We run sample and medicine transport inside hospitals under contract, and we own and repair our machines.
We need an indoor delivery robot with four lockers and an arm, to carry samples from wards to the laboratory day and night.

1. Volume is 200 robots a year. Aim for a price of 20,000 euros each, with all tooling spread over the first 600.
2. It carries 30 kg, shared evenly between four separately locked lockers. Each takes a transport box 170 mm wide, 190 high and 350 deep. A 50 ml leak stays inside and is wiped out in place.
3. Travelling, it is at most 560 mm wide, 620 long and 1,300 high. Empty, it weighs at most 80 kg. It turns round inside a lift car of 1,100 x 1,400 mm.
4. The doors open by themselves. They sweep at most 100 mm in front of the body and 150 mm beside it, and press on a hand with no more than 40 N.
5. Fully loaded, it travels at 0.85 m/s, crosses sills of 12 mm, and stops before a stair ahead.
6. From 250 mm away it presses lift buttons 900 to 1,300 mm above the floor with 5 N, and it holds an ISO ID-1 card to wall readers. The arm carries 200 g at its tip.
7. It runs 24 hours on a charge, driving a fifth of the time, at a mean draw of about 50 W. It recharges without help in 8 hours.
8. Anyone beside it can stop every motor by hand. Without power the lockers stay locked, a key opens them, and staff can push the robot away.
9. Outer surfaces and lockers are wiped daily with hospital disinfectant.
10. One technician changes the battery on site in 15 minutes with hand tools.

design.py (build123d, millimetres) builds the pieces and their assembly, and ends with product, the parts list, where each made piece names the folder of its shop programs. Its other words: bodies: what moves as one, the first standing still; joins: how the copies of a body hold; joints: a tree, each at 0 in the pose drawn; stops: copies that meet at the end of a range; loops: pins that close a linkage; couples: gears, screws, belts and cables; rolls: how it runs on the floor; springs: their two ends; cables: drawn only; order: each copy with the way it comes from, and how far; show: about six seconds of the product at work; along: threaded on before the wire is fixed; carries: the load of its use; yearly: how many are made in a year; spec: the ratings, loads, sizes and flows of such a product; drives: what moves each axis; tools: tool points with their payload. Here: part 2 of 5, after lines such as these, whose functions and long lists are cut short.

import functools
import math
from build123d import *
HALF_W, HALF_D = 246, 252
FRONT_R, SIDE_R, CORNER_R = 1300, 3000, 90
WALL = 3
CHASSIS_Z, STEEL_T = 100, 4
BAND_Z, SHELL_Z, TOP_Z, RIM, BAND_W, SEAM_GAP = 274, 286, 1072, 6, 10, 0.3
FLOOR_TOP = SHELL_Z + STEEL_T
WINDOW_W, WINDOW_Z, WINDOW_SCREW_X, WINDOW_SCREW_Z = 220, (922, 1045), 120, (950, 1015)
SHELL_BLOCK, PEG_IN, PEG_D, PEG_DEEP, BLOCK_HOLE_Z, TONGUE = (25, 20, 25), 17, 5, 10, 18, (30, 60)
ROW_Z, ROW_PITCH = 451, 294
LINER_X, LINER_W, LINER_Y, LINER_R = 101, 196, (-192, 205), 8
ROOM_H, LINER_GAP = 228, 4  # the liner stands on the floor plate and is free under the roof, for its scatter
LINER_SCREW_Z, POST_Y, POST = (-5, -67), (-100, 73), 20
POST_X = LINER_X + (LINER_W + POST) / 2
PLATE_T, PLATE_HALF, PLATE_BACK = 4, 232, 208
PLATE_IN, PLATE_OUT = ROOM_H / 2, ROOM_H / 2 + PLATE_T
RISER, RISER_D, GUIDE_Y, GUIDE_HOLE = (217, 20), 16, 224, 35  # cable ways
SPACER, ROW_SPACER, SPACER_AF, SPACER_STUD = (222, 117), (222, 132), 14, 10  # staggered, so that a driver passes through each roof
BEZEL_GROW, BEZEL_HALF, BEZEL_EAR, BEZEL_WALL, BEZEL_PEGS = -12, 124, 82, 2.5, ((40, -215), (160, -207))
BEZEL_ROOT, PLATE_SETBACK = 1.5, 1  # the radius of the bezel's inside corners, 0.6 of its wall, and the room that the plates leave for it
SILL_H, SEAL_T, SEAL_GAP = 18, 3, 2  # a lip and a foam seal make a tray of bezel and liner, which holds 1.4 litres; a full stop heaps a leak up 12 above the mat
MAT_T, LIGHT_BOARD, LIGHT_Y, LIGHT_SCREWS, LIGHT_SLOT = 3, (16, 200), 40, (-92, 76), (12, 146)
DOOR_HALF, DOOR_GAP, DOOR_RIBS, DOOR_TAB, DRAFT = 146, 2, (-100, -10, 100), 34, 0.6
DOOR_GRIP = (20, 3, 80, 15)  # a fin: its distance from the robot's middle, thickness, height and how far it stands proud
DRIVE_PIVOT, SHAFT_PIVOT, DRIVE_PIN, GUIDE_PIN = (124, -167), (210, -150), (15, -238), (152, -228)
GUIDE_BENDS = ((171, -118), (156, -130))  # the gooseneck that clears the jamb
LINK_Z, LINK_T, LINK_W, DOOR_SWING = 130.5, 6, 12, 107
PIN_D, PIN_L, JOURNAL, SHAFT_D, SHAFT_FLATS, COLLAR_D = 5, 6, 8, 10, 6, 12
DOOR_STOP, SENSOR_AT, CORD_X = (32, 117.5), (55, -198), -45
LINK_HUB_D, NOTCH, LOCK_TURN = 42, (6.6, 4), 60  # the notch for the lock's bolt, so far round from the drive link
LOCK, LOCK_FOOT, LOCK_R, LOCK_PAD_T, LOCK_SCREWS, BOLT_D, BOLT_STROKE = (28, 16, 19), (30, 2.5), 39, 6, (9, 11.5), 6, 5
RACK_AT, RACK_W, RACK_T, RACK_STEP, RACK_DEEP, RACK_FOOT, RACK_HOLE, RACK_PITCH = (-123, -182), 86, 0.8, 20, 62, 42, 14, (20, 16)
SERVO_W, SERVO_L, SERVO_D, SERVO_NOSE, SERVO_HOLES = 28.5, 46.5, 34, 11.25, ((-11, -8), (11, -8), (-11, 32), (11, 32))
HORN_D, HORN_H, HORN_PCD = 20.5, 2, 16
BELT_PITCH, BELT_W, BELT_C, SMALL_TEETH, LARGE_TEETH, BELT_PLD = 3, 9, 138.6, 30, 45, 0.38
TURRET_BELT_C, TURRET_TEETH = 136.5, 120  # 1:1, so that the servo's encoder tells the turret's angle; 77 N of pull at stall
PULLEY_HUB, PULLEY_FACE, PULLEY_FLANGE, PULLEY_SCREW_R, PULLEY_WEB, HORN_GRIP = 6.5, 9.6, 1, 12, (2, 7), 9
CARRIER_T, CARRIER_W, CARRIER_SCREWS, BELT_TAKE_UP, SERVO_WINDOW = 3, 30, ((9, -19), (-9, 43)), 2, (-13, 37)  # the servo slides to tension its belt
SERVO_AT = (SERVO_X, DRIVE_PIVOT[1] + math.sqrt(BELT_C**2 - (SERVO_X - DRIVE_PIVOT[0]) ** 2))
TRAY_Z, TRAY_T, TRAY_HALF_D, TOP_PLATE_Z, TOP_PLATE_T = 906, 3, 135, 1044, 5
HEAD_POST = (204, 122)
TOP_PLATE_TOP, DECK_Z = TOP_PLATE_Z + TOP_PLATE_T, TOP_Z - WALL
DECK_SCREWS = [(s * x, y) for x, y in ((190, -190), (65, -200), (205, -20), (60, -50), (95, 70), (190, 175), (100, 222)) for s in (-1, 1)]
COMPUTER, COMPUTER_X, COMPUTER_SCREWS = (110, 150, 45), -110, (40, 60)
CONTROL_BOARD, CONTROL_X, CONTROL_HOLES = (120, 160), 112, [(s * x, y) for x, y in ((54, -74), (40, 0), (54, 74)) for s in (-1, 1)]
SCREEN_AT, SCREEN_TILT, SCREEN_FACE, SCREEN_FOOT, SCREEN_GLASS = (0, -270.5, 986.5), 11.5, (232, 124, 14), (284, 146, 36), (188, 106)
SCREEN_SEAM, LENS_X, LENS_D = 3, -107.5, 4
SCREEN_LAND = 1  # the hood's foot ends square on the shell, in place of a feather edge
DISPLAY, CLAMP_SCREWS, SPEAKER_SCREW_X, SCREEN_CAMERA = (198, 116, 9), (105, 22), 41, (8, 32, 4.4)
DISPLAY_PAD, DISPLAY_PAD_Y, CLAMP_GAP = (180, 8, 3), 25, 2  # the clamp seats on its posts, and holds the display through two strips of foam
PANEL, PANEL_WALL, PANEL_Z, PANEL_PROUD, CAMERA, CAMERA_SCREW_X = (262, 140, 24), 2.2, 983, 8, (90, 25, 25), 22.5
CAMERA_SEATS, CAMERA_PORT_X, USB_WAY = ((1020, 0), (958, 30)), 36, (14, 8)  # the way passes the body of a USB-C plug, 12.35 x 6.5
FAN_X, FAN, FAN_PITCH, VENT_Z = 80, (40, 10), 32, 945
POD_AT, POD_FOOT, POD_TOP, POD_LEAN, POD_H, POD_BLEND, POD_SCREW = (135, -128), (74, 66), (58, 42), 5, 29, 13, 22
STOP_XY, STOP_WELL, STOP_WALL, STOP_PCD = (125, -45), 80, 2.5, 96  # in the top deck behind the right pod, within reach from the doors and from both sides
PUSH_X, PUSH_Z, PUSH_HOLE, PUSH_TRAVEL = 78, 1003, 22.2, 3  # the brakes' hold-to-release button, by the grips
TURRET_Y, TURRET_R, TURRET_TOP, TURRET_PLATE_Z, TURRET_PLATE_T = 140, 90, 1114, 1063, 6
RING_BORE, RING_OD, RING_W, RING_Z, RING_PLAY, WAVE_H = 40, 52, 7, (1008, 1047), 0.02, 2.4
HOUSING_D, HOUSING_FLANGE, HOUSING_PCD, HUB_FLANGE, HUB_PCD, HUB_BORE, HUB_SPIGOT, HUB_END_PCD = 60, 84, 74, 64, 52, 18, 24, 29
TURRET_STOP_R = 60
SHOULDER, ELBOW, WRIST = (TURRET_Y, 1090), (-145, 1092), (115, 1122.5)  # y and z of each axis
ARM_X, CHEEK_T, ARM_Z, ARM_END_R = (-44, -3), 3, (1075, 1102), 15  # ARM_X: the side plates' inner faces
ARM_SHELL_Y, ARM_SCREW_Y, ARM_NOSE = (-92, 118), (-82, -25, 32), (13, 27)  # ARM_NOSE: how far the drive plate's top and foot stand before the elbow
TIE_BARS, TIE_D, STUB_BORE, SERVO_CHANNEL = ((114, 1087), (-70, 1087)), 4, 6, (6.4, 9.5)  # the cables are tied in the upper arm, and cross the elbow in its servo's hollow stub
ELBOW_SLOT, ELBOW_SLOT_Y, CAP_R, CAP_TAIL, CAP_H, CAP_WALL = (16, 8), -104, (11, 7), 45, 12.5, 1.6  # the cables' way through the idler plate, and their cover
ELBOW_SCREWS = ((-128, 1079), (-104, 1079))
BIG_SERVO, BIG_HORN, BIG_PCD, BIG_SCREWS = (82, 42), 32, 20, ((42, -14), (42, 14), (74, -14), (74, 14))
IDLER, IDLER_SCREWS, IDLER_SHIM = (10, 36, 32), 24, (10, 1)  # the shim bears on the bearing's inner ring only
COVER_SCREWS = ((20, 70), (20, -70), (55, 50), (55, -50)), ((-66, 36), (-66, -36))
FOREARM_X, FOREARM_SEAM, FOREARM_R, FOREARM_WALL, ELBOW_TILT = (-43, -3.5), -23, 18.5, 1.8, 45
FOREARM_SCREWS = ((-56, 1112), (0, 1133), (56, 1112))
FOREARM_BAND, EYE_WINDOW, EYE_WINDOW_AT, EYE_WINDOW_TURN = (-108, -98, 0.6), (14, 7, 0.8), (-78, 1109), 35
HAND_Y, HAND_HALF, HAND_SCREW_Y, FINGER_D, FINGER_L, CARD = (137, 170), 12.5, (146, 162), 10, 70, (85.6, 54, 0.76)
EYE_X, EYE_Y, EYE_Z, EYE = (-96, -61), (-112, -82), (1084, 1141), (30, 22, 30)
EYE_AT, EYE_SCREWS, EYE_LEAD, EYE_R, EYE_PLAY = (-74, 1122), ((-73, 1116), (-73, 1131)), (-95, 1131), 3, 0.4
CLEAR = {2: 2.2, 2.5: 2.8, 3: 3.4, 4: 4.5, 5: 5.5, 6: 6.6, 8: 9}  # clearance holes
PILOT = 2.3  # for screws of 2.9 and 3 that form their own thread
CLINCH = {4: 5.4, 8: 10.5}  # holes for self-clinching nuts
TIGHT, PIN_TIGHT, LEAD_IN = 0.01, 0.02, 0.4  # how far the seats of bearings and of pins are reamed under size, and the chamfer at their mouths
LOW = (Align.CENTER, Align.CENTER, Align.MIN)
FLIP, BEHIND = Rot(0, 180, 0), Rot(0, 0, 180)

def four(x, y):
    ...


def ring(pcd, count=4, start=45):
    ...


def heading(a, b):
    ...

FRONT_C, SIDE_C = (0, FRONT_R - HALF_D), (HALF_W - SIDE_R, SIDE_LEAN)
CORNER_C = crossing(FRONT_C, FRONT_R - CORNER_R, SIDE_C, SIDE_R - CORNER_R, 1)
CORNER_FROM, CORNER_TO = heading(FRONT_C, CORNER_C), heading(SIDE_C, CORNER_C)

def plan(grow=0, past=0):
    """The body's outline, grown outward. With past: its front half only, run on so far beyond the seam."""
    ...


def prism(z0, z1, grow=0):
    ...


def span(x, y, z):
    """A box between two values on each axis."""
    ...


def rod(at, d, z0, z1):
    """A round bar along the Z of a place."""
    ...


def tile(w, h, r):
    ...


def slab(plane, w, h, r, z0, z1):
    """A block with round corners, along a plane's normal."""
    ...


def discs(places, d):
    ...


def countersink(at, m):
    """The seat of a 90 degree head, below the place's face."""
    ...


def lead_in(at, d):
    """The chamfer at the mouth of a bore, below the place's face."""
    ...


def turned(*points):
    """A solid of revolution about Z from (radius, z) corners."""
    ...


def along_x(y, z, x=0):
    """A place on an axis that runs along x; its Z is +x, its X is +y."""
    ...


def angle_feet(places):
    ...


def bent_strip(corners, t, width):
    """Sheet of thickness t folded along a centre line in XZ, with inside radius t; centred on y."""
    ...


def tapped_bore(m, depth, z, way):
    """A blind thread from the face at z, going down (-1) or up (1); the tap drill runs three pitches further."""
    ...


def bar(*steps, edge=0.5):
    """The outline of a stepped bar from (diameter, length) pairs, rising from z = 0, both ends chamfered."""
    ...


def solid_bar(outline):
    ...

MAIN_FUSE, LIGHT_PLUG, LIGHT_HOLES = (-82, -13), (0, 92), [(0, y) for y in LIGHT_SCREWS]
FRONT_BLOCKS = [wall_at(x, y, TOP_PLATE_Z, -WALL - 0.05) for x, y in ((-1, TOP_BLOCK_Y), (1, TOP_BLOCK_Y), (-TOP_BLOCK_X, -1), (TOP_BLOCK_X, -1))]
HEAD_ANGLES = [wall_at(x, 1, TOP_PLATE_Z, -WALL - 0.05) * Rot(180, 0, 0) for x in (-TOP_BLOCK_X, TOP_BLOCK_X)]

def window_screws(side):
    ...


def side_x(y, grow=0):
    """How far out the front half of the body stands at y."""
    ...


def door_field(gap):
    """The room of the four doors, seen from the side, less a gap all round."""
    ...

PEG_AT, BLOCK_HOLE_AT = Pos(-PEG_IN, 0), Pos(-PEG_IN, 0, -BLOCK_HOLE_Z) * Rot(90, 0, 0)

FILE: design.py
def make_shell_block():
    """Glued inside the front shell: at its foot it takes a screw, at its top a peg"""
    with BuildPart() as block:
        Box(*SHELL_BLOCK, align=(Align.MAX, Align.CENTER, Align.MAX))
        add(PEG_AT * turned((0, 0), (PEG_D / 2 + 0.05, 0), (PEG_D / 2 + 0.05, -PEG_DEEP), (0, -PEG_DEEP - 0.3 * PEG_D)), mode=Mode.SUBTRACT)
        add(rod(BLOCK_HOLE_AT, CLEAR[4], -11, 11), mode=Mode.SUBTRACT)
    return block.part


def make_seam_tongue():
    """Glued inside the front shell; the rear shell slides over its tip"""
    half, edge = TONGUE[0] / 2, side_x(-TONGUE[0] / 2, -WALL) - side_x(0, -WALL) - 0.05
    with BuildPart() as tongue:
        with BuildSketch():
            Polygon((-WALL, -half), (edge, -half), (-0.05, 0), (edge / 2 - 0.1, half / 2), (-1.5, half), (-WALL, half), align=None)
        extrude(amount=TONGUE[1] / 2, both=True)
    return tongue.part


FOOT_L, ROW_SPACER_L, HEAD_POST_L = ROW_Z - PLATE_OUT - FLOOR_TOP, ROW_PITCH - 2 * PLATE_OUT, TOP_PLATE_Z - TRAY_Z - TRAY_T
SPACER_TAP, STUD_NECK = 14, (6.3, 2)


def hexagon_bar(length):
    """Stands on z = 0, tapped M6 at its top."""
    with BuildPart() as post:
        with BuildSketch():
            RegularPolygon(SPACER_AF / 2, 6, major_radius=False)
        extrude(amount=length)
        add(tapped_bore(6, SPACER_TAP, length, -1), mode=Mode.SUBTRACT)
    return post.part


def hexagon_spacer(length):
    """With an M8 stud below"""
    r, neck = STUD_NECK[0] / 2, -STUD_NECK[1]
    with BuildPart() as spacer:
        add(hexagon_bar(length))
        add(turned((0, 0), (0, -SPACER_STUD), (3.2, -SPACER_STUD), (4, 0.8 - SPACER_STUD), (4, neck), (r, neck), (r, 0)))
    return spacer.part


def make_short_spacer():
    return hexagon_spacer(FOOT_L)


def make_row_spacer():
    return hexagon_spacer(ROW_SPACER_L)


def make_head_post():
    with BuildPart() as post:
        add(hexagon_bar(HEAD_POST_L))
        add(tapped_bore(6, SPACER_TAP, 0, 1), mode=Mode.SUBTRACT)
    return post.part


# ======================================================================== lockers
def both(*points):
    return [(s * x, y) for x, y in points for s in (-1, 1)]


def in_plan(at, places):
    return [tuple((at * Pos(*p)).position)[:2] for p in places]


def lock_at(s):
    """The middle of the right (1) or left (-1) lock; its X points away from the drive link's pivot."""
    pivot, pin = ((s * x, y) for x, y in (DRIVE_PIVOT, DRIVE_PIN))
    return Pos(*pivot) * Rot(0, 0, heading(pivot, pin) - s * LOCK_TURN) * Pos(LOCK_R, 0)


def servo_window(at, wide):
    """Room for a servo's screw heads and pulley, as its carrier slides."""
    with BuildSketch() as window:
        with Locations((at * Pos((wide - CARRIER_W) / 2, sum(SERVO_WINDOW) / 2)).position.project_to_plane(Plane.XY)):
            RectangleRounded(wide, SERVO_WINDOW[1] - SERVO_WINDOW[0], 2)
    return window.sketch


POSTS = both(*((POST_X, y) for y in POST_Y))
SENSOR_SCREW = (SENSOR_AT[0], SENSOR_AT[1] + 2)
LIGHT_TAPS = both(*((LINER_X, LIGHT_Y + v) for _, v in LIGHT_HOLES))
BEARING_SEAT = 16 - TIGHT


def locker_plate(roof):
    """Lies with the liners' side on z = 0 and the links' side up."""
    with BuildPart() as plate:
        with BuildSketch():
            add(plan(-WALL - 3))
            Rectangle(2 * PLATE_HALF, 600, mode=Mode.INTERSECT)
            with Locations((0, -ROW_SPACER[1] - 110)):
                Rectangle(600, 200, mode=Mode.SUBTRACT)
            with Locations((0, PLATE_SETBACK)):
                add(plan(BEZEL_GROW - WALL - 0.5))
            with Locations((0, PLATE_BACK + 50)):
                Rectangle(600, 100, mode=Mode.SUBTRACT)
            with Locations(*both((LINER_X - 50, 30), (LINER_X + 48, 30))):
                RectangleRounded(66, 260, 15, mode=Mode.SUBTRACT)
            add(discs(POSTS, 6), mode=Mode.SUBTRACT)
            add(discs(both(SHAFT_PIVOT), BEARING_SEAT), mode=Mode.SUBTRACT)
            add(discs(both(RISER), RISER_D), mode=Mode.SUBTRACT)
            add(discs(both(DRIVE_PIVOT), CLEAR[4]), mode=Mode.SUBTRACT)
            add(discs(both(*BEZEL_PEGS), 5.4), mode=Mode.SUBTRACT)
            add(discs(four(*SPACER) + four(*ROW_SPACER), CLINCH[8] if roof else CLEAR[6]), mode=Mode.SUBTRACT)
            if roof:
                add([servo_window(side * Pos(*SERVO_AT), 2 * CARRIER_W) for side in (Pos(), FLIP)], mode=Mode.SUBTRACT)
                add(discs(both(*in_plan(Pos(*SERVO_AT), CARRIER_SCREWS)), 4), mode=Mode.SUBTRACT)
                add(discs(LIGHT_TAPS + both(SENSOR_SCREW, *in_plan(lock_at(1), four(*LOCK_SCREWS))), 3), mode=Mode.SUBTRACT)
                with Locations(*both((LINER_X, LIGHT_Y + sum(LIGHT_SCREWS) / 2))):
                    RectangleRounded(*LIGHT_SLOT, 5, mode=Mode.SUBTRACT)  # the lamp shines through this and the liner's milky wall
                with Locations((0, PLATE_BACK - 2)):
                    RectangleRounded(60, 80, 20)  # the tongue that guides the harness
                add(discs([(0, GUIDE_Y)], GUIDE_HOLE), mode=Mode.SUBTRACT)
        extrude(amount=PLATE_T)
        add([countersink(Pos(*p) * FLIP, 4) for p in both(DRIVE_PIVOT)] + [countersink(Pos(*p, PLATE_T), 5) for p in POSTS], mode=Mode.SUBTRACT)
        add([lead_in(Pos(*p) * FLIP, BEARING_SEAT) for p in both(SHAFT_PIVOT)], mode=Mode.SUBTRACT)
    return plate.part


def make_locker_floor():
    return locker_plate(False)


def make_locker_roof():
    return locker_plate(True)


POST_TAP = 14


def make_locker_post():
    with BuildPart() as post:
        Box(POST, POST, ROOM_H)
        add([tapped_bore(5, POST_TAP, s * PLATE_IN, -s) for s in (-1, 1)], mode=Mode.SUBTRACT)
        add([rod(along_x(0, z), 4, -POST, POST) for z in LINER_SCREW_Z], mode=Mode.SUBTRACT)
    return post.part


def liner_body(grow=0):
    """The tank as moulded; its front end is cut off."""
    with BuildPart() as body:
        add(span((-LINER_W / 2 - grow, LINER_W / 2 + grow), (LINER_Y[0] - LINER_R - 2 - grow, LINER_Y[1] + grow), (-PLATE_IN - grow, PLATE_IN - LINER_GAP + grow)))
        fillet(body.edges(), LINER_R + grow)
    return body.part


def make_liner():
    with BuildPart() as liner:
        add(liner_body())
        add(liner_body(-WALL), mode=Mode.SUBTRACT)
        split(bisect_by=Plane.XZ.offset(-LINER_Y[0]), keep=Keep.BOTTOM)
        add([rod(along_x(y, z), CLEAR[4], -LINER_W, LINER_W) for y in POST_Y for z in LINER_SCREW_Z], mode=Mode.SUBTRACT)
    return liner.part


ARCS = ((FRONT_C, FRONT_R, -90, CORNER_FROM), (CORNER_C, CORNER_R, CORNER_FROM, CORNER_TO), (SIDE_C, SIDE_R, CORNER_TO, -3))


def round_corner(grow, deep, z0, z1, arcs=3):
    """A band that follows the body from the front's middle round the right corner; its edges lean in, which gives them draft."""
    lean = min(0.18 * deep, (z1 - z0) / 4)
    with BuildPart() as band:
        for centre, r, start, end in ARCS[:arcs]:
            section = Wire.make_polygon([(r + grow, 0, z0), (r + grow, 0, z1), (r + grow - deep, 0, z1 - lean), (r + grow - deep, 0, z0 + lean)])
            add(Pos(*centre) * Rot(0, 0, start) * Solid.revolve(Face(section), end - start, Axis.Z))
    return band.part


def funnel(x, z, w, h, r, front, back):
    """A block with round corners that narrows by the draft from front to back."""
    with BuildPart() as block:
        with BuildSketch(Plane.XZ.offset(-front)):
            with Locations((x, z)):
                RectangleRounded(w, h, r)
        extrude(amount=front - back, taper=DRAFT)
    return block.part


BEZEL_BACK, LINER_MID, LINER_H = LINER_Y[0] - SEAL_GAP, -LINER_GAP / 2, ROOM_H - LINER_GAP


def bezel_tube(grow=0):
    """The outside of the wall round the mouth."""
    return funnel(LINER_X, LINER_MID, LINER_W - 0.1 + 2 * grow, LINER_H - 0.1 + 2 * grow, LINER_R + grow, -HALF_D + 2, BEZEL_BACK)


def bezel_mouth():
    """Flush with the liner's inside; its draft runs a spill back into the liner, and a lip stands along its front."""
    mouth = funnel(LINER_X, LINER_MID, LINER_W - 2 * WALL, LINER_H - 2 * WALL, LINER_R - WALL, BEZEL_BACK, -HALF_D + 2)
    return mouth.cut(round_corner(BEZEL_GROW + 1, WALL + 1, -BEZEL_HALF, WALL + SILL_H + 0.7 - PLATE_IN, 2))


JAMB_X, SCOOP_Y = LINER_X + LINER_W / 2 - WALL, BEZEL_BACK - 7


def bezel_scoop(grow=0):
    """The outer jamb is set back, to let a hand in."""
    with BuildPart() as scoop:
        with BuildSketch(Plane.YZ.offset(JAMB_X - 8 * (not grow))) as outline:
            floor, top, bottom = SCOOP_Y + grow, BEZEL_EAR - 10 + grow, -BEZEL_EAR - 8 - grow
            Polygon((floor, top), (floor - 70, top + 7), (floor - 70, bottom - 7), (floor, bottom), align=None)
            fillet(outline.vertices().group_by(Axis.X)[-1], 12 + grow)
        extrude(amount=90)
    return scoop.part


@functools.cache
def make_right_bezel():
    front = prism(-BEZEL_HALF, BEZEL_HALF, BEZEL_GROW) & span((0.3, 240), (-260, BEZEL_BACK), (-130, 130))
    with BuildPart() as bezel:
        add(round_corner(BEZEL_GROW, WALL, -BEZEL_HALF, BEZEL_HALF, 2) & span((0.3, 240), (-260, BEZEL_BACK), (-130, 130)))
        add(round_corner(BEZEL_GROW, WALL, BEZEL_EAR, BEZEL_HALF, 2) & span((0, 240), (BEZEL_BACK, -170), (-130, 130)))  # the ear that wraps the corner
        for wall in (bezel_tube(), bezel_scoop(BEZEL_WALL)):
            add(front & wall)
            fillet(bezel.edges(Select.NEW), BEZEL_ROOT)
        add([bezel_mouth(), bezel_scoop()], mode=Mode.SUBTRACT)
        behind_lip = bezel.edges().filter_by(lambda e: abs(e.center().Z + PLATE_IN - WALL) < 2 and abs(e.center().X - LINER_X) < LINER_W / 2 - WALL and e.bounding_box().max.Y < BEZEL_BACK - 1)
        fillet(behind_lip, BEZEL_ROOT)
        add([rod(Pos(*p), 5, *z) for p in BEZEL_PEGS for z in ((-PLATE_IN - 3, 1 - PLATE_IN), (PLATE_IN - LINER_GAP - 1, PLATE_IN + 3))])
    return bezel.part


def make_left_bezel():
    with BuildPart() as bezel:
        add(mirror(make_right_bezel(), Plane.YZ, mode=Mode.PRIVATE))
    return bezel.part


def make_liner_seal():
    """Closed-cell foam, squeezed by a third between the bezel and the liner's cut end"""
    with BuildPart() as seal:
        with BuildSketch():
            RectangleRounded(LINER_W, LINER_H, LINER_R)
            RectangleRounded(LINER_W - 2 * WALL, LINER_H - 2 * WALL, LINER_R - WALL, mode=Mode.SUBTRACT)
        extrude(amount=SEAL_T)
    return seal.part


def make_mat():
    """Non-slip foam."""
    with BuildPart() as mat:
        with BuildSketch():
            with Locations((LINER_X, -20)):
                RectangleRounded(LINER_W - 2 * LINER_R - 2, 2 * (LINER_Y[1] - LINER_R + 19), 6)
            add(plan(BEZEL_GROW - 4), mode=Mode.INTERSECT)
        extrude(amount=MAT_T)
    return mat.part


LUG_Z, LUG_T, LUG_D, PIN_HEAD_D = LINK_Z + LINK_T + 0.5, PIN_L - 1, 14, 9.6


def lug_outline(pin, d):
    """Round about the pin, and widening toward the skin."""
    with BuildSketch() as outline:
        with BuildLine():
            a, b = Vector(d / 2, 0).rotate(Axis.Z, 2), Vector(d / 2, -30).rotate(Axis.Z, 2)
            ThreePointArc(a, (0, d / 2), (-a.X, a.Y))
            Polyline((-a.X, a.Y), (-b.X, b.Y), b, a)
        make_face()
    return Pos(*pin) * outline.face()


def pin_pocket(pin, top):
    """The hole for a door pin and the pocket for its head, in the upper lug."""
    pocket = Solid.extrude(Pos(0, 0, LUG_Z + LUG_T) * lug_outline(pin, PIN_HEAD_D), (0, 0, top - LUG_Z - LUG_T)) & prism(0, top, -WALL - 0.5)
    return pocket + rod(Pos(*pin), PIN_D + 0.25, LUG_Z - 1, top)


def door_grip():
    """A fin near the free edge, by which a hand draws an unlocked door open; at half height, so that a door turned over still fits"""
    x, thick, high, proud = DOOR_GRIP
    with BuildPart() as grip:
        add(funnel(x, 0, thick, high, 0.4 * thick, 2 - HALF_D, -HALF_D - proud))
        fillet(grip.faces().sort_by(Axis.Y)[0].edges(), 0.8)
    return grip.part


@functools.cache
def make_door_a():
    """Upper right door, and turned over the lower left."""
    inside = prism(-150, 150, -WALL + 0.5)
    with BuildPart() as door:
        add(round_corner(0, WALL, -DOOR_HALF, DOOR_HALF))
        add([round_corner(-WALL + 0.5, 3.5, z - 1, z + 1, 2) & span((9, 250), (-260, 0), (-150, 150)) for z in DOOR_RIBS])
        add([inside & funnel(10, 0, 1.9, high, 0.5, -HALF_D, deep - HALF_D) for high, deep in ((216, 10), (DOOR_TAB, 12))])  # the rib along the free edge, and its tab
        for pin in (DRIVE_PIN, GUIDE_PIN):
            wedge = funnel(pin[0], (LUG_Z + DOOR_HALF - 0.8) / 2, 40, DOOR_HALF - 0.8 - LUG_Z + 0.4, 1, pin[1] - 19, pin[1] + 10)
            lug = Solid.extrude(lug_outline(pin, LUG_D), (0, 0, DOOR_HALF)) & wedge & inside
            lug -= pin_pocket(pin, 150)
            add([lug, lug.mirror(Plane.XY)])
        add(door_grip())
        add(Pos(0, 0, -ROW_Z - ROW_PITCH) * door_field(DOOR_GAP), mode=Mode.INTERSECT)
        split(bisect_by=Plane.YZ.offset(DOOR_GAP / 2))
    return door.part


def make_door_b():
    """Upper left door, and turned over the lower right."""
    with BuildPart() as door:
        add(mirror(make_door_a(), Plane.YZ, mode=Mode.PRIVATE))
    return door.part


DRIVE_L, GUIDE_L = math.dist(DRIVE_PIVOT, DRIVE_PIN), math.dist(SHAFT_PIVOT, GUIDE_PIN)
PULLEY_SCREWS = ring(2 * PULLEY_SCREW_R, 3, 0)


def straight_link(hub, driven):
    with BuildPart() as link:
        with BuildSketch() as outline:
            with Locations((DRIVE_L / 2, 0)):
                SlotCenterToCenter(DRIVE_L, LINK_W)
            Circle(hub / 2)
            fillet(outline.vertices().filter_by(lambda v: 0 < v.X < hub / 2 and abs(abs(v.Y) - LINK_W / 2) < 0.01), 6)
            add(discs([(0, 0)], JOURNAL + 2), mode=Mode.SUBTRACT)
            add(discs([(DRIVE_L, 0)], 4), mode=Mode.SUBTRACT)
            if driven:
                add(discs(PULLEY_SCREWS, CLEAR[3]), mode=Mode.SUBTRACT)
                with PolarLocations(hub / 2, 2, -LOCK_TURN, 4 * LOCK_TURN):  # one notch for a right door, one for a left
                    RectangleRounded(2 * NOTCH[1], NOTCH[0], 0.5, mode=Mode.SUBTRACT)
        extrude(amount=LINK_T / 2, both=True)
        add(lead_in(Pos(0, 0, -LINK_T / 2) * FLIP, JOURNAL + 2), mode=Mode.SUBTRACT)
    return link.part


def make_drive_link():
    return straight_link(LINK_HUB_D, True)


def make_idle_link():
    return straight_link(20, False)


def make_bent_link():
    corners = [(x - SHAFT_PIVOT[0], y - SHAFT_PIVOT[1]) for x, y in (SHAFT_PIVOT, *GUIDE_BENDS, GUIDE_PIN)]
    with BuildPart() as link:
        with BuildSketch():
            with BuildLine():
                FilletPolyline(*corners, radius=LINK_W * 0.75)
                offset(amount=LINK_W / 2)
            make_face()
            Circle(9)
            with BuildSketch(mode=Mode.PRIVATE) as eye:
                Circle(JOURNAL / 2 + 0.05)
                Rectangle(SHAFT_FLATS + 0.1, 10, mode=Mode.INTERSECT)
            add(eye.sketch, mode=Mode.SUBTRACT)
            add(discs(corners[-1:], 4), mode=Mode.SUBTRACT)
        extrude(amount=LINK_T / 2, both=True)
    return link.part


BEARING_W, BEARING_FLANGE = 5, 1.1
SHAFT_END, SHAFT_SHOULDER, END_TAP = LINK_Z + LINK_T - 0.2, PLATE_IN - BEARING_FLANGE - 0.2, 8
SHAFT_LINE = [(r, z - SHAFT_END) for r, z in bar((JOURNAL, SHAFT_END - SHAFT_SHOULDER), (SHAFT_D, 2 * SHAFT_SHOULDER), (JOURNAL, SHAFT_END - SHAFT_SHOULDER), edge=0.4)]


def make_door_shaft():
    with BuildPart() as shaft:
        add(solid_bar(SHAFT_LINE))
        for s in (-1, 1):
            add(tapped_bore(4, END_TAP, s * SHAFT_END, -s), mode=Mode.SUBTRACT)
            add([span(sorted((k * SHAFT_FLATS / 2, k * 6)), (-6, 6), sorted((s * LINK_Z, s * 140))) for k in (-1, 1)], mode=Mode.SUBTRACT)
    return shaft.part


PIVOT_L = LINK_Z + LINK_T + 0.3 - PLATE_OUT
PIVOT_LINE = bar((COLLAR_D, LINK_Z - 1 - PLATE_OUT), (JOURNAL - 0.04, LINK_T + 1.3), edge=0.4)


def make_link_pivot():
    with BuildPart() as pivot:
        add(solid_bar(PIVOT_LINE))
        Cylinder(2, PIVOT_L, align=LOW, mode=Mode.SUBTRACT)
    return pivot.part


def pulley_r(teeth):
    return teeth * BELT_PITCH / (2 * math.pi) - BELT_PLD


BELT_Z = PLATE_IN - CARRIER_T + HORN_H + PULLEY_HUB  # where the teeth of a door's pulleys begin
HUB_Z = TOP_PLATE_Z - CARRIER_T - SERVO_D - HORN_H  # the end of the turret's hub, level with its servo's horn
TURRET_BELT_Z = HUB_Z - PULLEY_WEB[1]
HUB_PIN, HUB_PIN_DEEP, HUB_PIN_SLOT = (HUB_END_PCD / 2, 0), 6, (4.2, 3.1)


def toothed_rim(teeth, flanged):
    """HTD 3M teeth. A servo's pulley has no flanges, so that the endless belt slides on."""
    with BuildPart() as rim:
        with BuildSketch():
            Circle(pulley_r(teeth))
            with PolarLocations(pulley_r(teeth) + 0.15, teeth):
                SlotCenterToCenter(1, 1.9, mode=Mode.SUBTRACT)
        extrude(amount=PULLEY_FACE)
        if flanged:
            with Locations((0, 0, -PULLEY_FLANGE), (0, 0, PULLEY_FACE)):
                Cylinder(pulley_r(teeth) + 1.8, PULLEY_FLANGE, align=LOW)
    return rim.part


def make_servo_pulley():
    with BuildPart() as pulley:
        add(toothed_rim(SMALL_TEETH, False))
        add(rod(Pos(), HORN_D, -PULLEY_HUB, 0))
        add([rod(Pos(*p), CLEAR[2] + 0.1, -PULLEY_HUB, PULLEY_FACE) for p in ring(HORN_PCD)], mode=Mode.SUBTRACT)
        add(rod(Pos(), HORN_PCD + 5, HORN_GRIP - PULLEY_HUB, PULLEY_FACE), mode=Mode.SUBTRACT)
    return pulley.part


def make_link_pulley():
    with BuildPart() as pulley:
        add(toothed_rim(LARGE_TEETH, True))
        add(rod(Pos(), LINK_HUB_D - 2 * NOTCH[1] - 1, PULLEY_FACE, LINK_Z - BELT_Z))
        add([rod(Pos(), COLLAR_D + 0.4, -5, 20), rod(Pos(), 16, PULLEY_FACE, 20)], mode=Mode.SUBTRACT)
        add([rod(Pos(*p), PILOT, -5, 20) for p in PULLEY_SCREWS], mode=Mode.SUBTRACT)
    return pulley.part


def spoked_rim(flanged):
    """A driver reaches the carrier's screws between the spokes."""
    r = pulley_r(TURRET_TEETH) - 4.5
    with BuildPart() as wheel:
        add(toothed_rim(TURRET_TEETH, flanged))
        add(rod(Pos(), 2 * r, -5, 20), mode=Mode.SUBTRACT)
        with BuildSketch(Plane.XY.offset(PULLEY_WEB[0])):
            with PolarLocations(r / 2, 6):
                Rectangle(r + 2, 8)
        extrude(amount=PULLEY_WEB[1] - PULLEY_WEB[0])
    return wheel.part


def make_turret_drive_pulley():
    with BuildPart() as pulley:
        add(spoked_rim(False))
        add(rod(Pos(), HORN_D + 6, PULLEY_WEB[1] - HORN_GRIP, PULLEY_WEB[1]))
        add([rod(Pos(*p), CLEAR[2] + 0.1, -5, 20) for p in ring(HORN_PCD)], mode=Mode.SUBTRACT)
    return pulley.part


def make_turret_pulley():
    """Its socket centres it on the hub's end, a dowel in a radial slot clocks it, and the socket's rim carries the lower bearing's inner ring"""
    with BuildPart() as pulley:
        add(spoked_rim(True))
        add(rod(Pos(), RING_BORE + 3.8, PULLEY_WEB[0], RING_Z[0] - TURRET_BELT_Z))
        add([rod(Pos(), RING_BORE + 0.2, PULLEY_WEB[1], 20), rod(Pos(), HUB_BORE, -5, 20)], mode=Mode.SUBTRACT)
        with BuildSketch():
            with Locations(HUB_PIN):
                SlotOverall(*HUB_PIN_SLOT)
        extrude(amount=PULLEY_FACE, mode=Mode.SUBTRACT)
        add([rod(Pos(*p), CLEAR[3], -5, 20) for p in ring(HUB_END_PCD)], mode=Mode.SUBTRACT)
    return pulley.part


def make_servo_carrier():
    half, (nose, tail) = CARRIER_W / 2, (v + math.copysign(BELT_TAKE_UP + 5.5, v) for _, v in CARRIER_SCREWS)
    with BuildPart() as carrier:
        with BuildSketch() as outline:
            Polygon((-half, tail), (-half, nose + 9), (3, nose + 9), (3, nose), (half, nose), (half, tail), align=None)  # cut back beside the locker's post
            fillet(outline.vertices(), 3)
            Circle(HORN_D / 2 + 0.5, mode=Mode.SUBTRACT)
            add(discs(SERVO_HOLES, CLEAR[2.5]), mode=Mode.SUBTRACT)
            with Locations(*CARRIER_SCREWS):
                SlotCenterToCenter(2 * BELT_TAKE_UP, CLEAR[4], rotation=90, mode=Mode.SUBTRACT)
        extrude(amount=CARRIER_T)
    return carrier.part


def make_lock_pad():
    with BuildPart() as pad:
        with BuildSketch():
            RectangleRounded(LOCK[0], LOCK_FOOT[0] + 2, 3)
            add(discs(four(*LOCK_SCREWS), CLEAR[3]), mode=Mode.SUBTRACT)
        extrude(amount=LOCK_PAD_T)
    return pad.part


RACK_LINE = [(RACK_FOOT, RACK_T / 2), (0, RACK_T / 2), (0, RACK_STEP), (RACK_DEEP, RACK_STEP), (RACK_DEEP, 2 * RACK_STEP), (4, 2 * RACK_STEP)]
RACK_HOLES = [(RACK_DEEP / 2 + RACK_PITCH[1] * i, RACK_PITCH[0] * (j - 1.5)) for i in (-1, 0, 1) for j in range(4)]


def make_tube_rack():
    with BuildPart() as rack:
        add(bent_strip(RACK_LINE, RACK_T, RACK_W))
        add([rod(Pos(*p), RACK_HOLE, 5, 50) for p in RACK_HOLES], mode=Mode.SUBTRACT)
    return rack.part


# ======================================================================== head
COMPUTER_HOLES = [(COMPUTER_X + u, v) for u, v in four(*COMPUTER_SCREWS)]

CONTROL_POSTS = [(CONTROL_X + u, v) for u, v in CONTROL_HOLES]
TURRET_AT = Pos(0, TURRET_Y)
TURRET_SERVO_AT = Pos(0, TURRET_Y - TURRET_BELT_C, TOP_PLATE_Z - CARRIER_T - SERVO_D) * Rot(180, 0, 0)
PEGS = [tuple((at * PEG_AT).position)[:2] for at in FRONT_BLOCKS]
STOP_AT, WELL_EARS = Pos(*STOP_XY, TOP_PLATE_TOP + WALL), ring(STOP_PCD, 3, 90)


def about_turret(places):
    return [(x, TURRET_Y + y) for x, y in places]


def make_electronics_tray():
    with BuildPart() as tray:
        with BuildSketch():
            RectangleRounded(2 * PLATE_HALF + 2, 2 * TRAY_HALF_D, 8)
            RectangleRounded(70, 200, 15, mode=Mode.SUBTRACT)
            add(discs(four(*SPACER) + four(*HEAD_POST), CLEAR[6]), mode=Mode.SUBTRACT)
            add(discs(COMPUTER_HOLES, CLEAR[3]), mode=Mode.SUBTRACT)
            add(discs(CONTROL_POSTS, 3), mode=Mode.SUBTRACT)
        extrude(amount=TRAY_T)
    return tray.part


def make_top_plate():
    with BuildPart() as plate:
        with BuildSketch():
            add(plan(-RIM - 2 * WALL + 1))
            with Locations((0, -252), (0, 252)):
                RectangleRounded(WINDOW_W + 10, 40, 8, mode=Mode.SUBTRACT)
            for x, deep in ((5 - POD_AT[0], 190), (POD_AT[0] - 5, 70)):  # the right window is short, and leaves a seat for the stop button's well
                with Locations((x, deep / 2 - 165)):
                    RectangleRounded(110, deep, 25, mode=Mode.SUBTRACT)
            add(discs([STOP_XY], 46), mode=Mode.SUBTRACT)
            add(discs(around(STOP_XY, WELL_EARS), 4), mode=Mode.SUBTRACT)
            add(discs(four(*HEAD_POST), CLEAR[6]), mode=Mode.SUBTRACT)
            add(discs(PEGS, PEG_D + 0.4), mode=Mode.SUBTRACT)
            add(discs(DECK_SCREWS + about_turret(ring(HOUSING_PCD)) + in_plan(TURRET_SERVO_AT, CARRIER_SCREWS) + angle_feet(HEAD_ANGLES), 4), mode=Mode.SUBTRACT)
            add(discs([(0, TURRET_Y)], HOUSING_D + 0.2), mode=Mode.SUBTRACT)
            add(discs([(0, TURRET_Y + TURRET_STOP_R)], 5 - PIN_TIGHT), mode=Mode.SUBTRACT)
            add(servo_window(TURRET_SERVO_AT, CARRIER_W), mode=Mode.SUBTRACT)
        extrude(amount=TOP_PLATE_T)
    return plate.part


POD_SCREWS, POD_LEAD = [(-POD_SCREW, 0), (POD_SCREW, 0)], (POD_AT[0], POD_AT[1] + 22)


def make_top_deck():
    with BuildPart() as deck:
        with BuildSketch():
            add(plan(-RIM - 1.5 * WALL))
            add(discs([(0, TURRET_Y)], 2 * TURRET_R + 3), mode=Mode.SUBTRACT)
            add(discs(DECK_SCREWS, CLEAR[4]), mode=Mode.SUBTRACT)
            add(discs(four(*HEAD_POST), 12), mode=Mode.SUBTRACT)
            add(discs([(x + u, y) for x, y in both(POD_AT) for u, _ in POD_SCREWS], CLEAR[3]), mode=Mode.SUBTRACT)
            add(discs(both(POD_LEAD), 7), mode=Mode.SUBTRACT)
            add(discs([STOP_XY], STOP_WELL + 2 * STOP_WALL + 1), mode=Mode.SUBTRACT)
        extrude(amount=WALL)
    return deck.part


def make_stop_well():
    """Stands on the top plate, flush with the deck, and leaves 20 mm for the fingers all round the button's head"""
    high = TOP_Z - TOP_PLATE_TOP
    with BuildPart() as well:
        with BuildSketch():
            with PolarLocations(STOP_PCD / 2 - 5, len(WELL_EARS), 90):
                SlotCenterToCenter(10, 11)
            add(discs(WELL_EARS, CLEAR[4]), mode=Mode.SUBTRACT)
        extrude(amount=WALL)
        Cylinder(STOP_WELL / 2 + STOP_WALL, high, align=LOW)
        add(rod(Pos(), STOP_WELL, WALL, high), mode=Mode.SUBTRACT)
        fillet(well.edges().filter_by(GeomType.CIRCLE).filter_by(lambda e: abs(e.radius - STOP_WELL / 2) < 0.01).sort_by(Axis.Z)[0], 4)
        Cylinder(22.3 / 2, WALL, align=LOW, mode=Mode.SUBTRACT)  # IEC 60947-5-1 panel hole
    return well.part


def pod_body(wall):
    with BuildPart() as body:
        with BuildSketch():
            RectangleRounded(POD_FOOT[0] - 2 * wall, POD_FOOT[1] - 2 * wall, 14 - wall)
        with BuildSketch(Plane.XY.offset(POD_H - wall)):
            with Locations((POD_LEAN, 0)):
                RectangleRounded(POD_TOP[0] - 2 * wall, POD_TOP[1] - 2 * wall, 14 - wall)
        loft()
        fillet(body.edges().group_by(Axis.Z)[-1], POD_BLEND - wall)
    return body.part


def make_antenna_pod():
    with BuildPart() as pod:
        add(pod_body(0))
        add(pod_body(2).cut(*(rod(Pos(*p), 7, 0, POD_H) for p in POD_SCREWS)), mode=Mode.SUBTRACT)
        add([rod(Pos(*p), PILOT, 0, 9) for p in POD_SCREWS], mode=Mode.SUBTRACT)
    return pod.part


SCREEN = Plane(Pos(*SCREEN_AT) * Rot(90 - SCREEN_TILT, 0, 0))  # X right, Y up the glass, Z toward the user
DISPLAY_BACK = -WALL - DISPLAY[2]
CLAMP_W = DISPLAY_BACK - CLAMP_GAP


def screen_hood(wall=0):
    """The outside, or with wall the room behind it."""
    foot = Plane.XZ.offset(HALF_D - 10).shift_origin((0, 10 - HALF_D, PANEL_Z - 1))
    with BuildPart() as hood:
        for plane, (w, h, r), (u, v) in ((foot, SCREEN_FOOT, (2.6, 2.2)), (SCREEN.offset(-wall), SCREEN_FACE, (0.8, 1.4))):
            with BuildSketch(plane):
                RectangleRounded(w - u * wall, h - v * wall, r - wall)
        loft()
        if not wall:
            fillet(hood.faces().sort_by(Axis.Y)[0].edges(), 2)
    return hood.part


NOTCH_DEEP, NOTCH_WALL = 5, 2.2
LENS_AT = SCREEN.location * Pos(LENS_X, 0, -NOTCH_DEEP - NOTCH_WALL)


def screen_notch(grow=0):
    return SCREEN.location * Pos(LENS_X, 0) * Solid.make_loft([Wire.make_rect(17 + grow, 17 + grow).moved(Pos(-1, 0, 0.5)), Wire.make_rect(8 + grow, 8 + grow).moved(Pos(0, 0, -NOTCH_DEEP - grow))])


def screen_seam():
    w, h, r = SCREEN_FACE
    outer, inner = (slab(SCREEN, w - 2 * inset, h - 2 * inset, r - inset, -0.6, 1) for inset in (SCREEN_SEAM, SCREEN_SEAM + 0.8))
    return outer.cut(inner)


def make_screen_housing():
    fence = slab(SCREEN, DISPLAY[0] + 5, DISPLAY[1] + 8, 3, -WALL - 3, 0)
    posts = [SCREEN.location * Pos(*p) for p in four(*CLAMP_SCREWS)]
    with BuildPart() as housing:
        add(screen_hood())
        add(prism(SHELL_Z, TOP_Z, 0.05 + SCREEN_LAND), mode=Mode.SUBTRACT)
        add(Solid.extrude(housing.faces(Select.LAST).sort_by(SortBy.AREA)[-1], (0, SCREEN_LAND, 0)))
        add(screen_hood(WALL).cut(fence, screen_notch(NOTCH_WALL), *(rod(at, 8, CLAMP_W, 0) for at in posts), *(rod(at, 8, -40, 0) for at in window_screws(-1))), mode=Mode.SUBTRACT)
        add([slab(SCREEN, *SCREEN_GLASS, 1.5, -5, 1), slab(SCREEN, DISPLAY[0] + 0.8, DISPLAY[1] + 0.8, 2, CLAMP_W, -WALL)], mode=Mode.SUBTRACT)
        add([screen_notch(), rod(LENS_AT, LENS_D + 0.5, -1, 3), rod(SCREEN.location * Pos(-109, -14), 2.5, -7, 1)], mode=Mode.SUBTRACT)  # camera notch, lens and microphone
        add(screen_seam(), mode=Mode.SUBTRACT)
        add([rod(at, PILOT, CLAMP_W, CLAMP_W + 10) for at in posts] + [rod(at, PILOT, -WALL - 7.2, 0) for at in window_screws(-1)], mode=Mode.SUBTRACT)
        grille = [SCREEN.location * Pos(5 * k + 2.5 * (row % 2), 0, -14 - 3.5 * row) * Rot(90, 0, 0) for row in range(3) for k in range(-10, 11 - row % 2)]
        add([rod(at, 2.5, 50, 80) for at in grille], mode=Mode.SUBTRACT)
    return housing.part


def make_display_clamp():
    with BuildPart() as clamp:
        with BuildSketch():
            RectangleRounded(WINDOW_W - 2, 60, 3)
            add(discs(four(*CLAMP_SCREWS), CLEAR[3]), mode=Mode.SUBTRACT)
            add(discs(both((SPEAKER_SCREW_X, 0)), 3), mode=Mode.SUBTRACT)
            with Locations(*both((73, 0)), (0, 0)):
                RectangleRounded(46, 40, 8, mode=Mode.SUBTRACT)
            with Locations(*both((CLAMP_SCREWS[0], 0))):
                Rectangle(24, 10, mode=Mode.SUBTRACT)  # the way of the camera's lead
        extrude(amount=STEEL_T)
    return clamp.part


def make_display_pad():
    """Closed-cell foam, squeezed by a third between the clamp and the display's back"""
    with BuildPart() as pad:
        Box(*DISPLAY_PAD, align=LOW)
    return pad.part


PANEL_FACE = Plane((0, HALF_D + PANEL_PROUD, PANEL_Z), x_dir=(-1, 0, 0), z_dir=(0, 1, 0))
CAMERA_AT = [Pos(0, HALF_D + PANEL_PROUD - 1 - tilt / 4, z) * Rot(-90 - tilt, 0, 0) for z, tilt in CAMERA_SEATS]  # Z is the line of sight
FAN_AT = PANEL_FACE.location * Pos(FAN_X, 0, -WALL - 8)
PUSH_AT = Pos(PUSH_X, HALF_D + PANEL_PROUD, PUSH_Z) * Rot(-90, 0, 0)


def panel_cap(wall=0):
    with BuildPart() as cap:
        with BuildSketch(PANEL_FACE.offset(-20)):
            RectangleRounded(PANEL[0] - 2 * wall, PANEL[1] - 2 * wall, PANEL[2] - wall)
        extrude(amount=20 - wall, taper=1.5)
        fillet(cap.faces().sort_by(Axis.Y)[-1].edges(), 4 - wall)
    return cap.part


def camera_wells(wall=0):
    """Each widens from its camera's back to the face, along the line of sight below and straight out above."""
    wells = []
    for at, (_, tilt) in zip(CAMERA_AT, CAMERA_SEATS):
        w, h, floor = CAMERA[0] + 1 + 2 * wall, CAMERA[1] + 1 + 2 * wall, at * Pos(0, 0, -CAMERA[2] - wall)
        top, low = ((floor * Pos(0, v)).position for v in (-h / 2, h / 2))
        y = PANEL_FACE.origin.Y + (1 - wall) / 2
        z0, z1 = low.Z - (y - low.Y) * math.tan(math.radians(tilt)) - 0.6, top.Z + 0.6
        mouth = Pos(0, y, (z0 + z1) / 2) * Rot(-90, 0, 0) * tile(w + 1.2, z1 - z0, 2 + wall)
        wells.append(Solid.make_loft([(floor * tile(w, h, 2 + wall)).wire(), mouth.wire()]))
    return wells


def make_sensor_panel():
    posts = [FAN_AT * Pos(*p) for p in four(FAN_PITCH / 2, FAN_PITCH / 2)]
    with BuildPart() as panel:
        add(panel_cap())
        add(panel_cap(PANEL_WALL).cut(*(rod(at, 8, -20, 0) for at in window_screws(1))), mode=Mode.SUBTRACT)
        add(prism(SHELL_Z, TOP_Z, 0.05), mode=Mode.SUBTRACT)
        add(camera_wells(PANEL_WALL) + [rod(at, 7, 0, 10) for at in posts])
        add(camera_wells(), mode=Mode.SUBTRACT)
        add(rod(PUSH_AT, PUSH_HOLE, -5, 1), mode=Mode.SUBTRACT)
        add([rod(at * Pos(*p), CLEAR[3], -40, -20) for at in CAMERA_AT for p in both((CAMERA_SCREW_X, 0))], mode=Mode.SUBTRACT)
        add([slab(Plane(at * Pos(CAMERA_PORT_X, 0)), *USB_WAY, 3, -40, -20) for at in CAMERA_AT], mode=Mode.SUBTRACT)
        add([slab(Plane(PANEL_FACE.location * Pos(u, v + 5 * k)), 24, 2.5, 1.2, -5, 1) for u, v in ((FAN_X, 0), (-FAN_X, VENT_Z - PANEL_Z)) for k in range(-4, 5)], mode=Mode.SUBTRACT)
        add([rod(at, PILOT, 0, 8) for at in posts] + [rod(at, PILOT, -WALL - 7.2, 0) for at in window_screws(1)], mode=Mode.SUBTRACT)
    return panel.part


# ======================================================================== arm
HOUSING_L, HOUSING_RIM = RING_Z[1] + RING_W - RING_Z[0], 5
HOUSING_LINE = bar((HOUSING_D, HOUSING_L - HOUSING_RIM), (HOUSING_FLANGE, HOUSING_RIM))
# The upper bearing is pressed home; the lower one slides in its seat, and a wave spring preloads the pair
UPPER_SEAT, LOWER_SEAT = ([(d / 2 + LEAD_IN, 0), (d / 2, LEAD_IN), (d / 2, deep), (RING_OD / 2 - 2.5, deep)] for d, deep in ((RING_OD - TIGHT, RING_W), (RING_OD + RING_PLAY, RING_W + WAVE_H)))


def make_turret_housing():
    with BuildPart() as housing:
        add(turned(*HOUSING_LINE, *((r, HOUSING_L - z) for r, z in UPPER_SEAT), *LOWER_SEAT[::-1]))
        add([rod(Pos(*p), CLEAR[4], HOUSING_L - HOUSING_RIM, HOUSING_L) for p in ring(HOUSING_PCD)], mode=Mode.SUBTRACT)
    return housing.part


HUB_LINE = bar((RING_BORE - RING_PLAY, RING_Z[1] + RING_W - HUB_Z), (RING_BORE + 3, 3), (HUB_FLANGE, TURRET_PLATE_Z - RING_Z[1] - RING_W - 3), (HUB_SPIGOT - 0.1, 2))
HUB_L, HUB_TAP = HUB_LINE[-1][1], 9


def make_turret_hub():
    with BuildPart() as hub:
        add(turned((HUB_BORE / 2, 0), *HUB_LINE, (HUB_BORE / 2, HUB_L)))
        add([rod(Pos(*p), 4, HUB_L - 8, HUB_L) for p in ring(HUB_PCD)], mode=Mode.SUBTRACT)
        add([Pos(*p) * tapped_bore(3, HUB_TAP, 0, 1) for p in ring(HUB_END_PCD)], mode=Mode.SUBTRACT)
        r, floor = (3 - PIN_TIGHT) / 2, HUB_PIN_DEEP + 2
        add(Pos(*HUB_PIN) * turned((0, 0), (r, 0), (r, floor), (0, floor + 0.6 * r)), mode=Mode.SUBTRACT)
    return hub.part


IDLER_FACE = ARM_X[0] + BEARING_FLANGE - BEARING_W - IDLER_SHIM[1]
IDLER_HOLES = [(IDLER_FACE - IDLER[0] / 2, v) for v in (-IDLER_SCREWS / 2, IDLER_SCREWS / 2)]
TURRET_PLATE_TOP = TURRET_PLATE_Z + TURRET_PLATE_T


def make_turret_plate():
    with BuildPart() as plate:
        with BuildSketch():
            Circle(TURRET_R - 1)
            Circle(HUB_SPIGOT / 2, mode=Mode.SUBTRACT)
            add(discs(ring(HUB_PCD), CLEAR[4]), mode=Mode.SUBTRACT)
            add(discs(IDLER_HOLES, CLEAR[4] + 1), mode=Mode.SUBTRACT)  # oversize: the block is pushed up to its shim, wherever the arm's width puts that
            add(discs([*BIG_SCREWS, *COVER_SCREWS[0], *COVER_SCREWS[1]], CLEAR[3]), mode=Mode.SUBTRACT)
            add(discs([(0, -TURRET_STOP_R)], 5 - PIN_TIGHT), mode=Mode.SUBTRACT)
        extrude(amount=TURRET_PLATE_T)
        add([countersink(Pos(*p, TURRET_PLATE_T), 4) for p in ring(HUB_PCD)], mode=Mode.SUBTRACT)
    return plate.part


def turret_cover(x0, x1, screws, gate):
    """The part of the turret's drum that lies beside the arm, between two values of x; it slides on over what the gate lets by."""
    high = TURRET_TOP - TURRET_PLATE_TOP
    with BuildPart() as cover:
        Cylinder(TURRET_R, high, align=LOW)
        fillet(cover.edges().group_by(Axis.Z)[-1], 3)
        add(span((x0, x1), (-100, 100), (0, high)), mode=Mode.INTERSECT)
        room = rod(Pos(), 2 * TURRET_R - 5, 0, high - 2.4) & span((x0 + 1.2, x1 - 1.2), (-100, 100), (0, high))
        add(room.cut(*(rod(Pos(*p), 8, 0, high) for p in screws)), mode=Mode.SUBTRACT)
        add([rod(Pos(*p), PILOT, 0, 10) for p in screws], mode=Mode.SUBTRACT)
        add(span((-53, 6), (-gate[0] / 2 - 0.5, gate[0] / 2 + 0.5), (0, gate[1] + 0.5)), mode=Mode.SUBTRACT)
    return cover.part


def make_turret_cover():
    return turret_cover(3, 100, COVER_SCREWS[0], (BIG_SERVO[1], BIG_SERVO[1]))


def make_idler_cover():
    return turret_cover(-100, -50, COVER_SCREWS[1], IDLER[1:])


IDLER_TAP = 12


def make_idler_block():
    with BuildPart() as block:
        Box(*IDLER, align=LOW)
        bore = along_x(0, SHOULDER[1] - TURRET_PLATE_TOP, IDLER[0] / 2)
        add([rod(bore, JOURNAL - PIN_TIGHT, -IDLER[0], 0), lead_in(bore, JOURNAL - PIN_TIGHT)], mode=Mode.SUBTRACT)
        add([Pos(0, v) * tapped_bore(4, IDLER_TAP, 0, 1) for _, v in IDLER_HOLES], mode=Mode.SUBTRACT)
    return block.part


def around(centre, places):
    return [(centre[0] + u, centre[1] + v) for u, v in places]


ARM_MID = sum(ARM_Z) / 2
ARM_SCREWS, HAND_SCREWS = [(y, ARM_MID + s * 7) for y, s in zip(ARM_SCREW_Y, (1, -1, 1))], [(y, WRIST[1] + 3) for y in HAND_SCREW_Y]


def flush_screws(left, shell, horn):
    """The seats of the screws in a side plate's outer face."""
    return [countersink(Pos(*p) * (FLIP if left else Pos(0, 0, CHEEK_T)), m) for places, m in ((shell, 3), (horn, 2)) for p in places]


def arm_plate(left, horn, holes):
    """Side plate of the upper arm; the robot's y lies along X, its z along Y."""
    low, top, (short, long) = ARM_Z[0], ARM_Z[1] + 1, ARM_NOSE
    with BuildPart() as plate:
        with BuildSketch() as outline:
            Polygon((ELBOW[0] - (short if left else long), low), (SHOULDER[0], low), (SHOULDER[0], top), (ELBOW[0] - short, top), align=None)
            fillet(outline.vertices().filter_by(lambda v: v.X < ELBOW[0]), 9 if left else 3)
            add(discs([SHOULDER], 2 * ARM_END_R))
            add(discs(ARM_SCREWS, CLEAR[3]), mode=Mode.SUBTRACT)
            for places, d in holes:
                add(discs(places, d), mode=Mode.SUBTRACT)
            if left:
                with Locations((ELBOW_SLOT_Y, ELBOW[1])):
                    SlotOverall(*ELBOW_SLOT, mode=Mode.SUBTRACT)
        extrude(amount=CHEEK_T)
        add(flush_screws(left, ARM_SCREWS, horn), mode=Mode.SUBTRACT)
    return plate.part


def make_arm_drive_plate():
    horn = around(ELBOW, ring(HORN_PCD))
    return arm_plate(False, horn, [(around(SHOULDER, ring(BIG_PCD)), CLEAR[3]), (horn, CLEAR[2]), ([ELBOW], 7)])


def make_arm_idler_plate():
    return arm_plate(True, [], [([SHOULDER, ELBOW], BEARING_SEAT), (ELBOW_SCREWS, 3)])


def cap_outline(inset):
    """Round the elbow's bearing, and tapering to the cables' slot."""
    big, small = (r - inset for r in CAP_R)
    way = Vector(0, 1).rotate(Axis.Z, -math.degrees(math.asin((big - small) / CAP_TAIL)))
    a, b = way * big, Vector(CAP_TAIL, 0) + way * small
    with BuildSketch() as outline:
        with BuildLine():
            Line(a, b)
            ThreePointArc(b, (CAP_TAIL + small, 0), (b.X, -b.Y))
            Line((b.X, -b.Y), (a.X, -a.Y))
            ThreePointArc((a.X, -a.Y), (-big, 0), a)
        make_face()
    return Pos(*ELBOW) * outline.sketch


def make_elbow_cover():
    """Hangs below z = 0, the idler plate's outer face, and houses the cables between the slot and the elbow's axis"""
    with BuildPart() as cover:
        extrude(cap_outline(0), CAP_H, dir=(0, 0, -1))
        fillet(cover.edges().group_by(Axis.Z)[0], 2.5)
        with BuildSketch():
            with Locations(*((y, z + 5) for y, z in ELBOW_SCREWS)):
                SlotCenterToCenter(10, 7.4, rotation=90)
        extrude(amount=-CHEEK_T)
        extrude(cap_outline(CAP_WALL), CAP_H - CAP_WALL, dir=(0, 0, -1), mode=Mode.SUBTRACT)
        add([rod(Pos(*p), CLEAR[3], -CHEEK_T, 0) for p in ELBOW_SCREWS], mode=Mode.SUBTRACT)
    return cover.part


def make_arm_shell():
    duct = Plane.XZ.shift_origin((sum(ARM_X) / 2, 0, ARM_MID))
    wide, high = ARM_X[1] - ARM_X[0], ARM_Z[1] - ARM_Z[0]
    with BuildPart() as shell:
        add(slab(duct, wide, high, 1, -ARM_SHELL_Y[1], -ARM_SHELL_Y[0]))
        bosses = [rod(along_x(*p), 8, a, b) for p in ARM_SCREWS for a, b in ((ARM_X[0], ARM_X[0] + 8.5), (ARM_X[1] - 8.5, ARM_X[1]))]
        bars = [rod(along_x(*p), TIE_D, *ARM_X) for p in TIE_BARS]
        add(slab(duct, wide - 4, high - 4, 2, -200, 200).cut(*bosses, *bars), mode=Mode.SUBTRACT)
        add([rod(along_x(*p), PILOT, -50, 0) for p in ARM_SCREWS], mode=Mode.SUBTRACT)
    return shell.part


HORN_FACE_X = ARM_X[1] - HORN_H
ELBOW_SERVO_AT = along_x(*ELBOW, HORN_FACE_X) * Rot(0, 0, -ELBOW_TILT)
WRIST_SERVO_AT = along_x(*WRIST, HORN_FACE_X) * Rot(0, 0, 90)


def forearm_outline(inset):
    """Seen from the side: the elbow's lobe rises in one arc into the beam."""
    r, (ey, ez), (wy, wz) = FOREARM_R - inset, ELBOW, WRIST
    brow_r = wz - ez + FOREARM_R
    with BuildSketch() as outline:
        with BuildLine():
            RadiusArc((ey - r, ez), (ey - FOREARM_R + brow_r, wz + r), brow_r - inset)
            Line((ey - FOREARM_R + brow_r, wz + r), (wy, wz + r))
            ThreePointArc((wy, wz + r), (wy + r, wz), (wy, wz - r))
            k = r * math.sqrt(0.5)
            FilletPolyline((wy, wz - r), (ey + k + (wz - r - ez + k), wz - r), (ey + k, ez - k), radius=10 + inset)
            ThreePointArc((ey + k, ez - k), (ey, ez - r), (ey - r, ez))
        make_face()
    return outline.sketch


def servo_body(gap=0):
    with BuildPart() as body:
        with BuildSketch() as outline:
            with Locations((0, SERVO_L / 2 - SERVO_NOSE)):
                Rectangle(SERVO_W + 2 * gap, SERVO_L + 2 * gap)
            chamfer(outline.vertices(), 3)
        extrude(amount=-SERVO_D)
    return body.part


@functools.cache
def forearm():
    (x0, x1), wall = FOREARM_X, FOREARM_WALL
    servos = (ELBOW_SERVO_AT, WRIST_SERVO_AT)
    with BuildPart() as arm:
        extrude(along_x(0, 0, x0) * forearm_outline(0), x1 - x0, dir=(1, 0, 0))
        chamfer(arm.edges().group_by(Axis.X)[0] + arm.edges().group_by(Axis.X)[-1], 1)
        room = Solid.extrude((along_x(0, 0, x0 + wall) * forearm_outline(wall)).face(), (x1 - x0 - 2 * wall, 0, 0))
        seats = [at * Pos(0, SERVO_L / 2 - SERVO_NOSE) * slab(Plane.XY, SERVO_W + 2, SERVO_L + 2, 5, -SERVO_D - 3, -SERVO_D) for at in servos]
        bosses = [rod(along_x(*p), 9, x0, x1) for p in FOREARM_SCREWS] + [rod(along_x(*p), 7, x0, x0 + 8) for p in EYE_SCREWS]
        add(room.cut(*seats, *bosses), mode=Mode.SUBTRACT)
        for at in servos:
            add([at * servo_body(0.2), at * Pos(0, 0, 0.2) * servo_body(0.2), rod(at, HORN_D + 1, -1, 3), rod(at, 12, -40, -30), rod(at, 19, -40, -SERVO_D - 3.4)], mode=Mode.SUBTRACT)
            add([rod(at * Pos(*p), d, -40, z) for p in SERVO_HOLES for d, z in ((CLEAR[2.5], -30), (5, -SERVO_D - 2))], mode=Mode.SUBTRACT)
        add([rod(along_x(*p), d, a, b) for p in FOREARM_SCREWS for d, a, b in ((6.2, -50, FOREARM_SEAM - 3), (CLEAR[3], -50, FOREARM_SEAM), (PILOT, FOREARM_SEAM, FOREARM_SEAM + 12))], mode=Mode.SUBTRACT)
        add([rod(along_x(*p), PILOT, -50, x0 + 9) for p in EYE_SCREWS] + [slab(Plane(along_x(*EYE_LEAD)), *USB_WAY, 3, -50, x0 + 3)], mode=Mode.SUBTRACT)
        add(span((FOREARM_SEAM - 6, FOREARM_SEAM + 6), (ELBOW[0] - 20, ELBOW[0] - 8), (ELBOW[1] - 14, ELBOW[1] - 4)), mode=Mode.SUBTRACT)  # plug window
        add(span((x1 - FOREARM_BAND[2], x1), FOREARM_BAND[:2], (ELBOW[1], 1150)), mode=Mode.SUBTRACT)  # the band across its right side
    return arm.part


def forearm_half(keep):
    with BuildPart() as half:
        add(forearm())
        split(bisect_by=Plane.YZ.offset(FOREARM_SEAM), keep=keep)
    return half.part


def make_forearm_right():
    return forearm_half(Keep.TOP)


def make_forearm_left():
    return forearm_half(Keep.BOTTOM)


EYE_SEAT = Pos(EYE_AT[0], EYE_Y[1] - EYE[1], EYE_AT[1]) * Rot(-90, 0, 0)  # Z is the line of sight
EYE_HOLES = [Pos(EYE_AT[0] + u, EYE_Y[0] + 4, EYE_AT[1]) * Rot(90, 0, 0) for u in (-10, 10)]


def make_camera_pod():
    (x0, x1), (z0, z1) = EYE_X, EYE_Z
    with BuildPart() as pod:
        with BuildSketch(Plane.XZ.offset(-EYE_Y[1])) as outline:
            Polygon((x1, z0), (x1, 1106), (FOREARM_X[0], 1110), (FOREARM_X[0], z1 - 2), (x0 + 2, z1), (x0, 1110), (x0 + 17, 1100), (x0 + 18, z0), align=None)
            fillet(outline.vertices().filter_by(lambda v: v.X < FOREARM_X[0]), 5)
        extrude(amount=EYE_Y[1] - EYE_Y[0], dir=(0, -1, 0))
        add(span((FOREARM_X[0] - 3, FOREARM_X[0]), (EYE_Y[1], EYE_SCREWS[0][0] + 6), (1110, z1 - 3)))  # ear
        add(slab(Plane(EYE_SEAT), EYE[0] + 2 * EYE_PLAY, EYE[2] + 2 * EYE_PLAY, EYE_R + EYE_PLAY, 0, 2 * EYE[1]), mode=Mode.SUBTRACT)  # the camera's pocket
        add(span((x0 + 22, x1 - 3), (EYE_Y[0] + 3, 0), (z0 + 4, 1103)), mode=Mode.SUBTRACT)
        window = Plane.XZ.offset(-EYE_Y[0]).location * Pos(*EYE_WINDOW_AT) * Rot(0, 0, -EYE_WINDOW_TURN)
        add(slab(Plane(window), *EYE_WINDOW[:2], 1, -EYE_WINDOW[2], 1), mode=Mode.SUBTRACT)
        add([rod(at, d, a, 5) for at in EYE_HOLES for d, a in ((CLEAR[3], -5), (6.4, 0))], mode=Mode.SUBTRACT)
        add([rod(along_x(*p), CLEAR[3], -50, 0) for p in EYE_SCREWS] + [slab(Plane(along_x(*EYE_LEAD)), *USB_WAY, 3, EYE_AT[0], 0)], mode=Mode.SUBTRACT)
    return pod.part


def hand_plate(left, places, d):
    with BuildPart() as plate:
        with BuildSketch():
            with Locations(((WRIST[0] + HAND_Y[1] - HAND_HALF) / 2, WRIST[1])):
                SlotCenterToCenter(HAND_Y[1] - HAND_HALF - WRIST[0], 2 * HAND_HALF)
            add(discs(HAND_SCREWS, CLEAR[3]), mode=Mode.SUBTRACT)
            add(discs(places, d), mode=Mode.SUBTRACT)
        extrude(amount=CHEEK_T)
        add(flush_screws(left, HAND_SCREWS, [] if left else places), mode=Mode.SUBTRACT)
    return plate.part
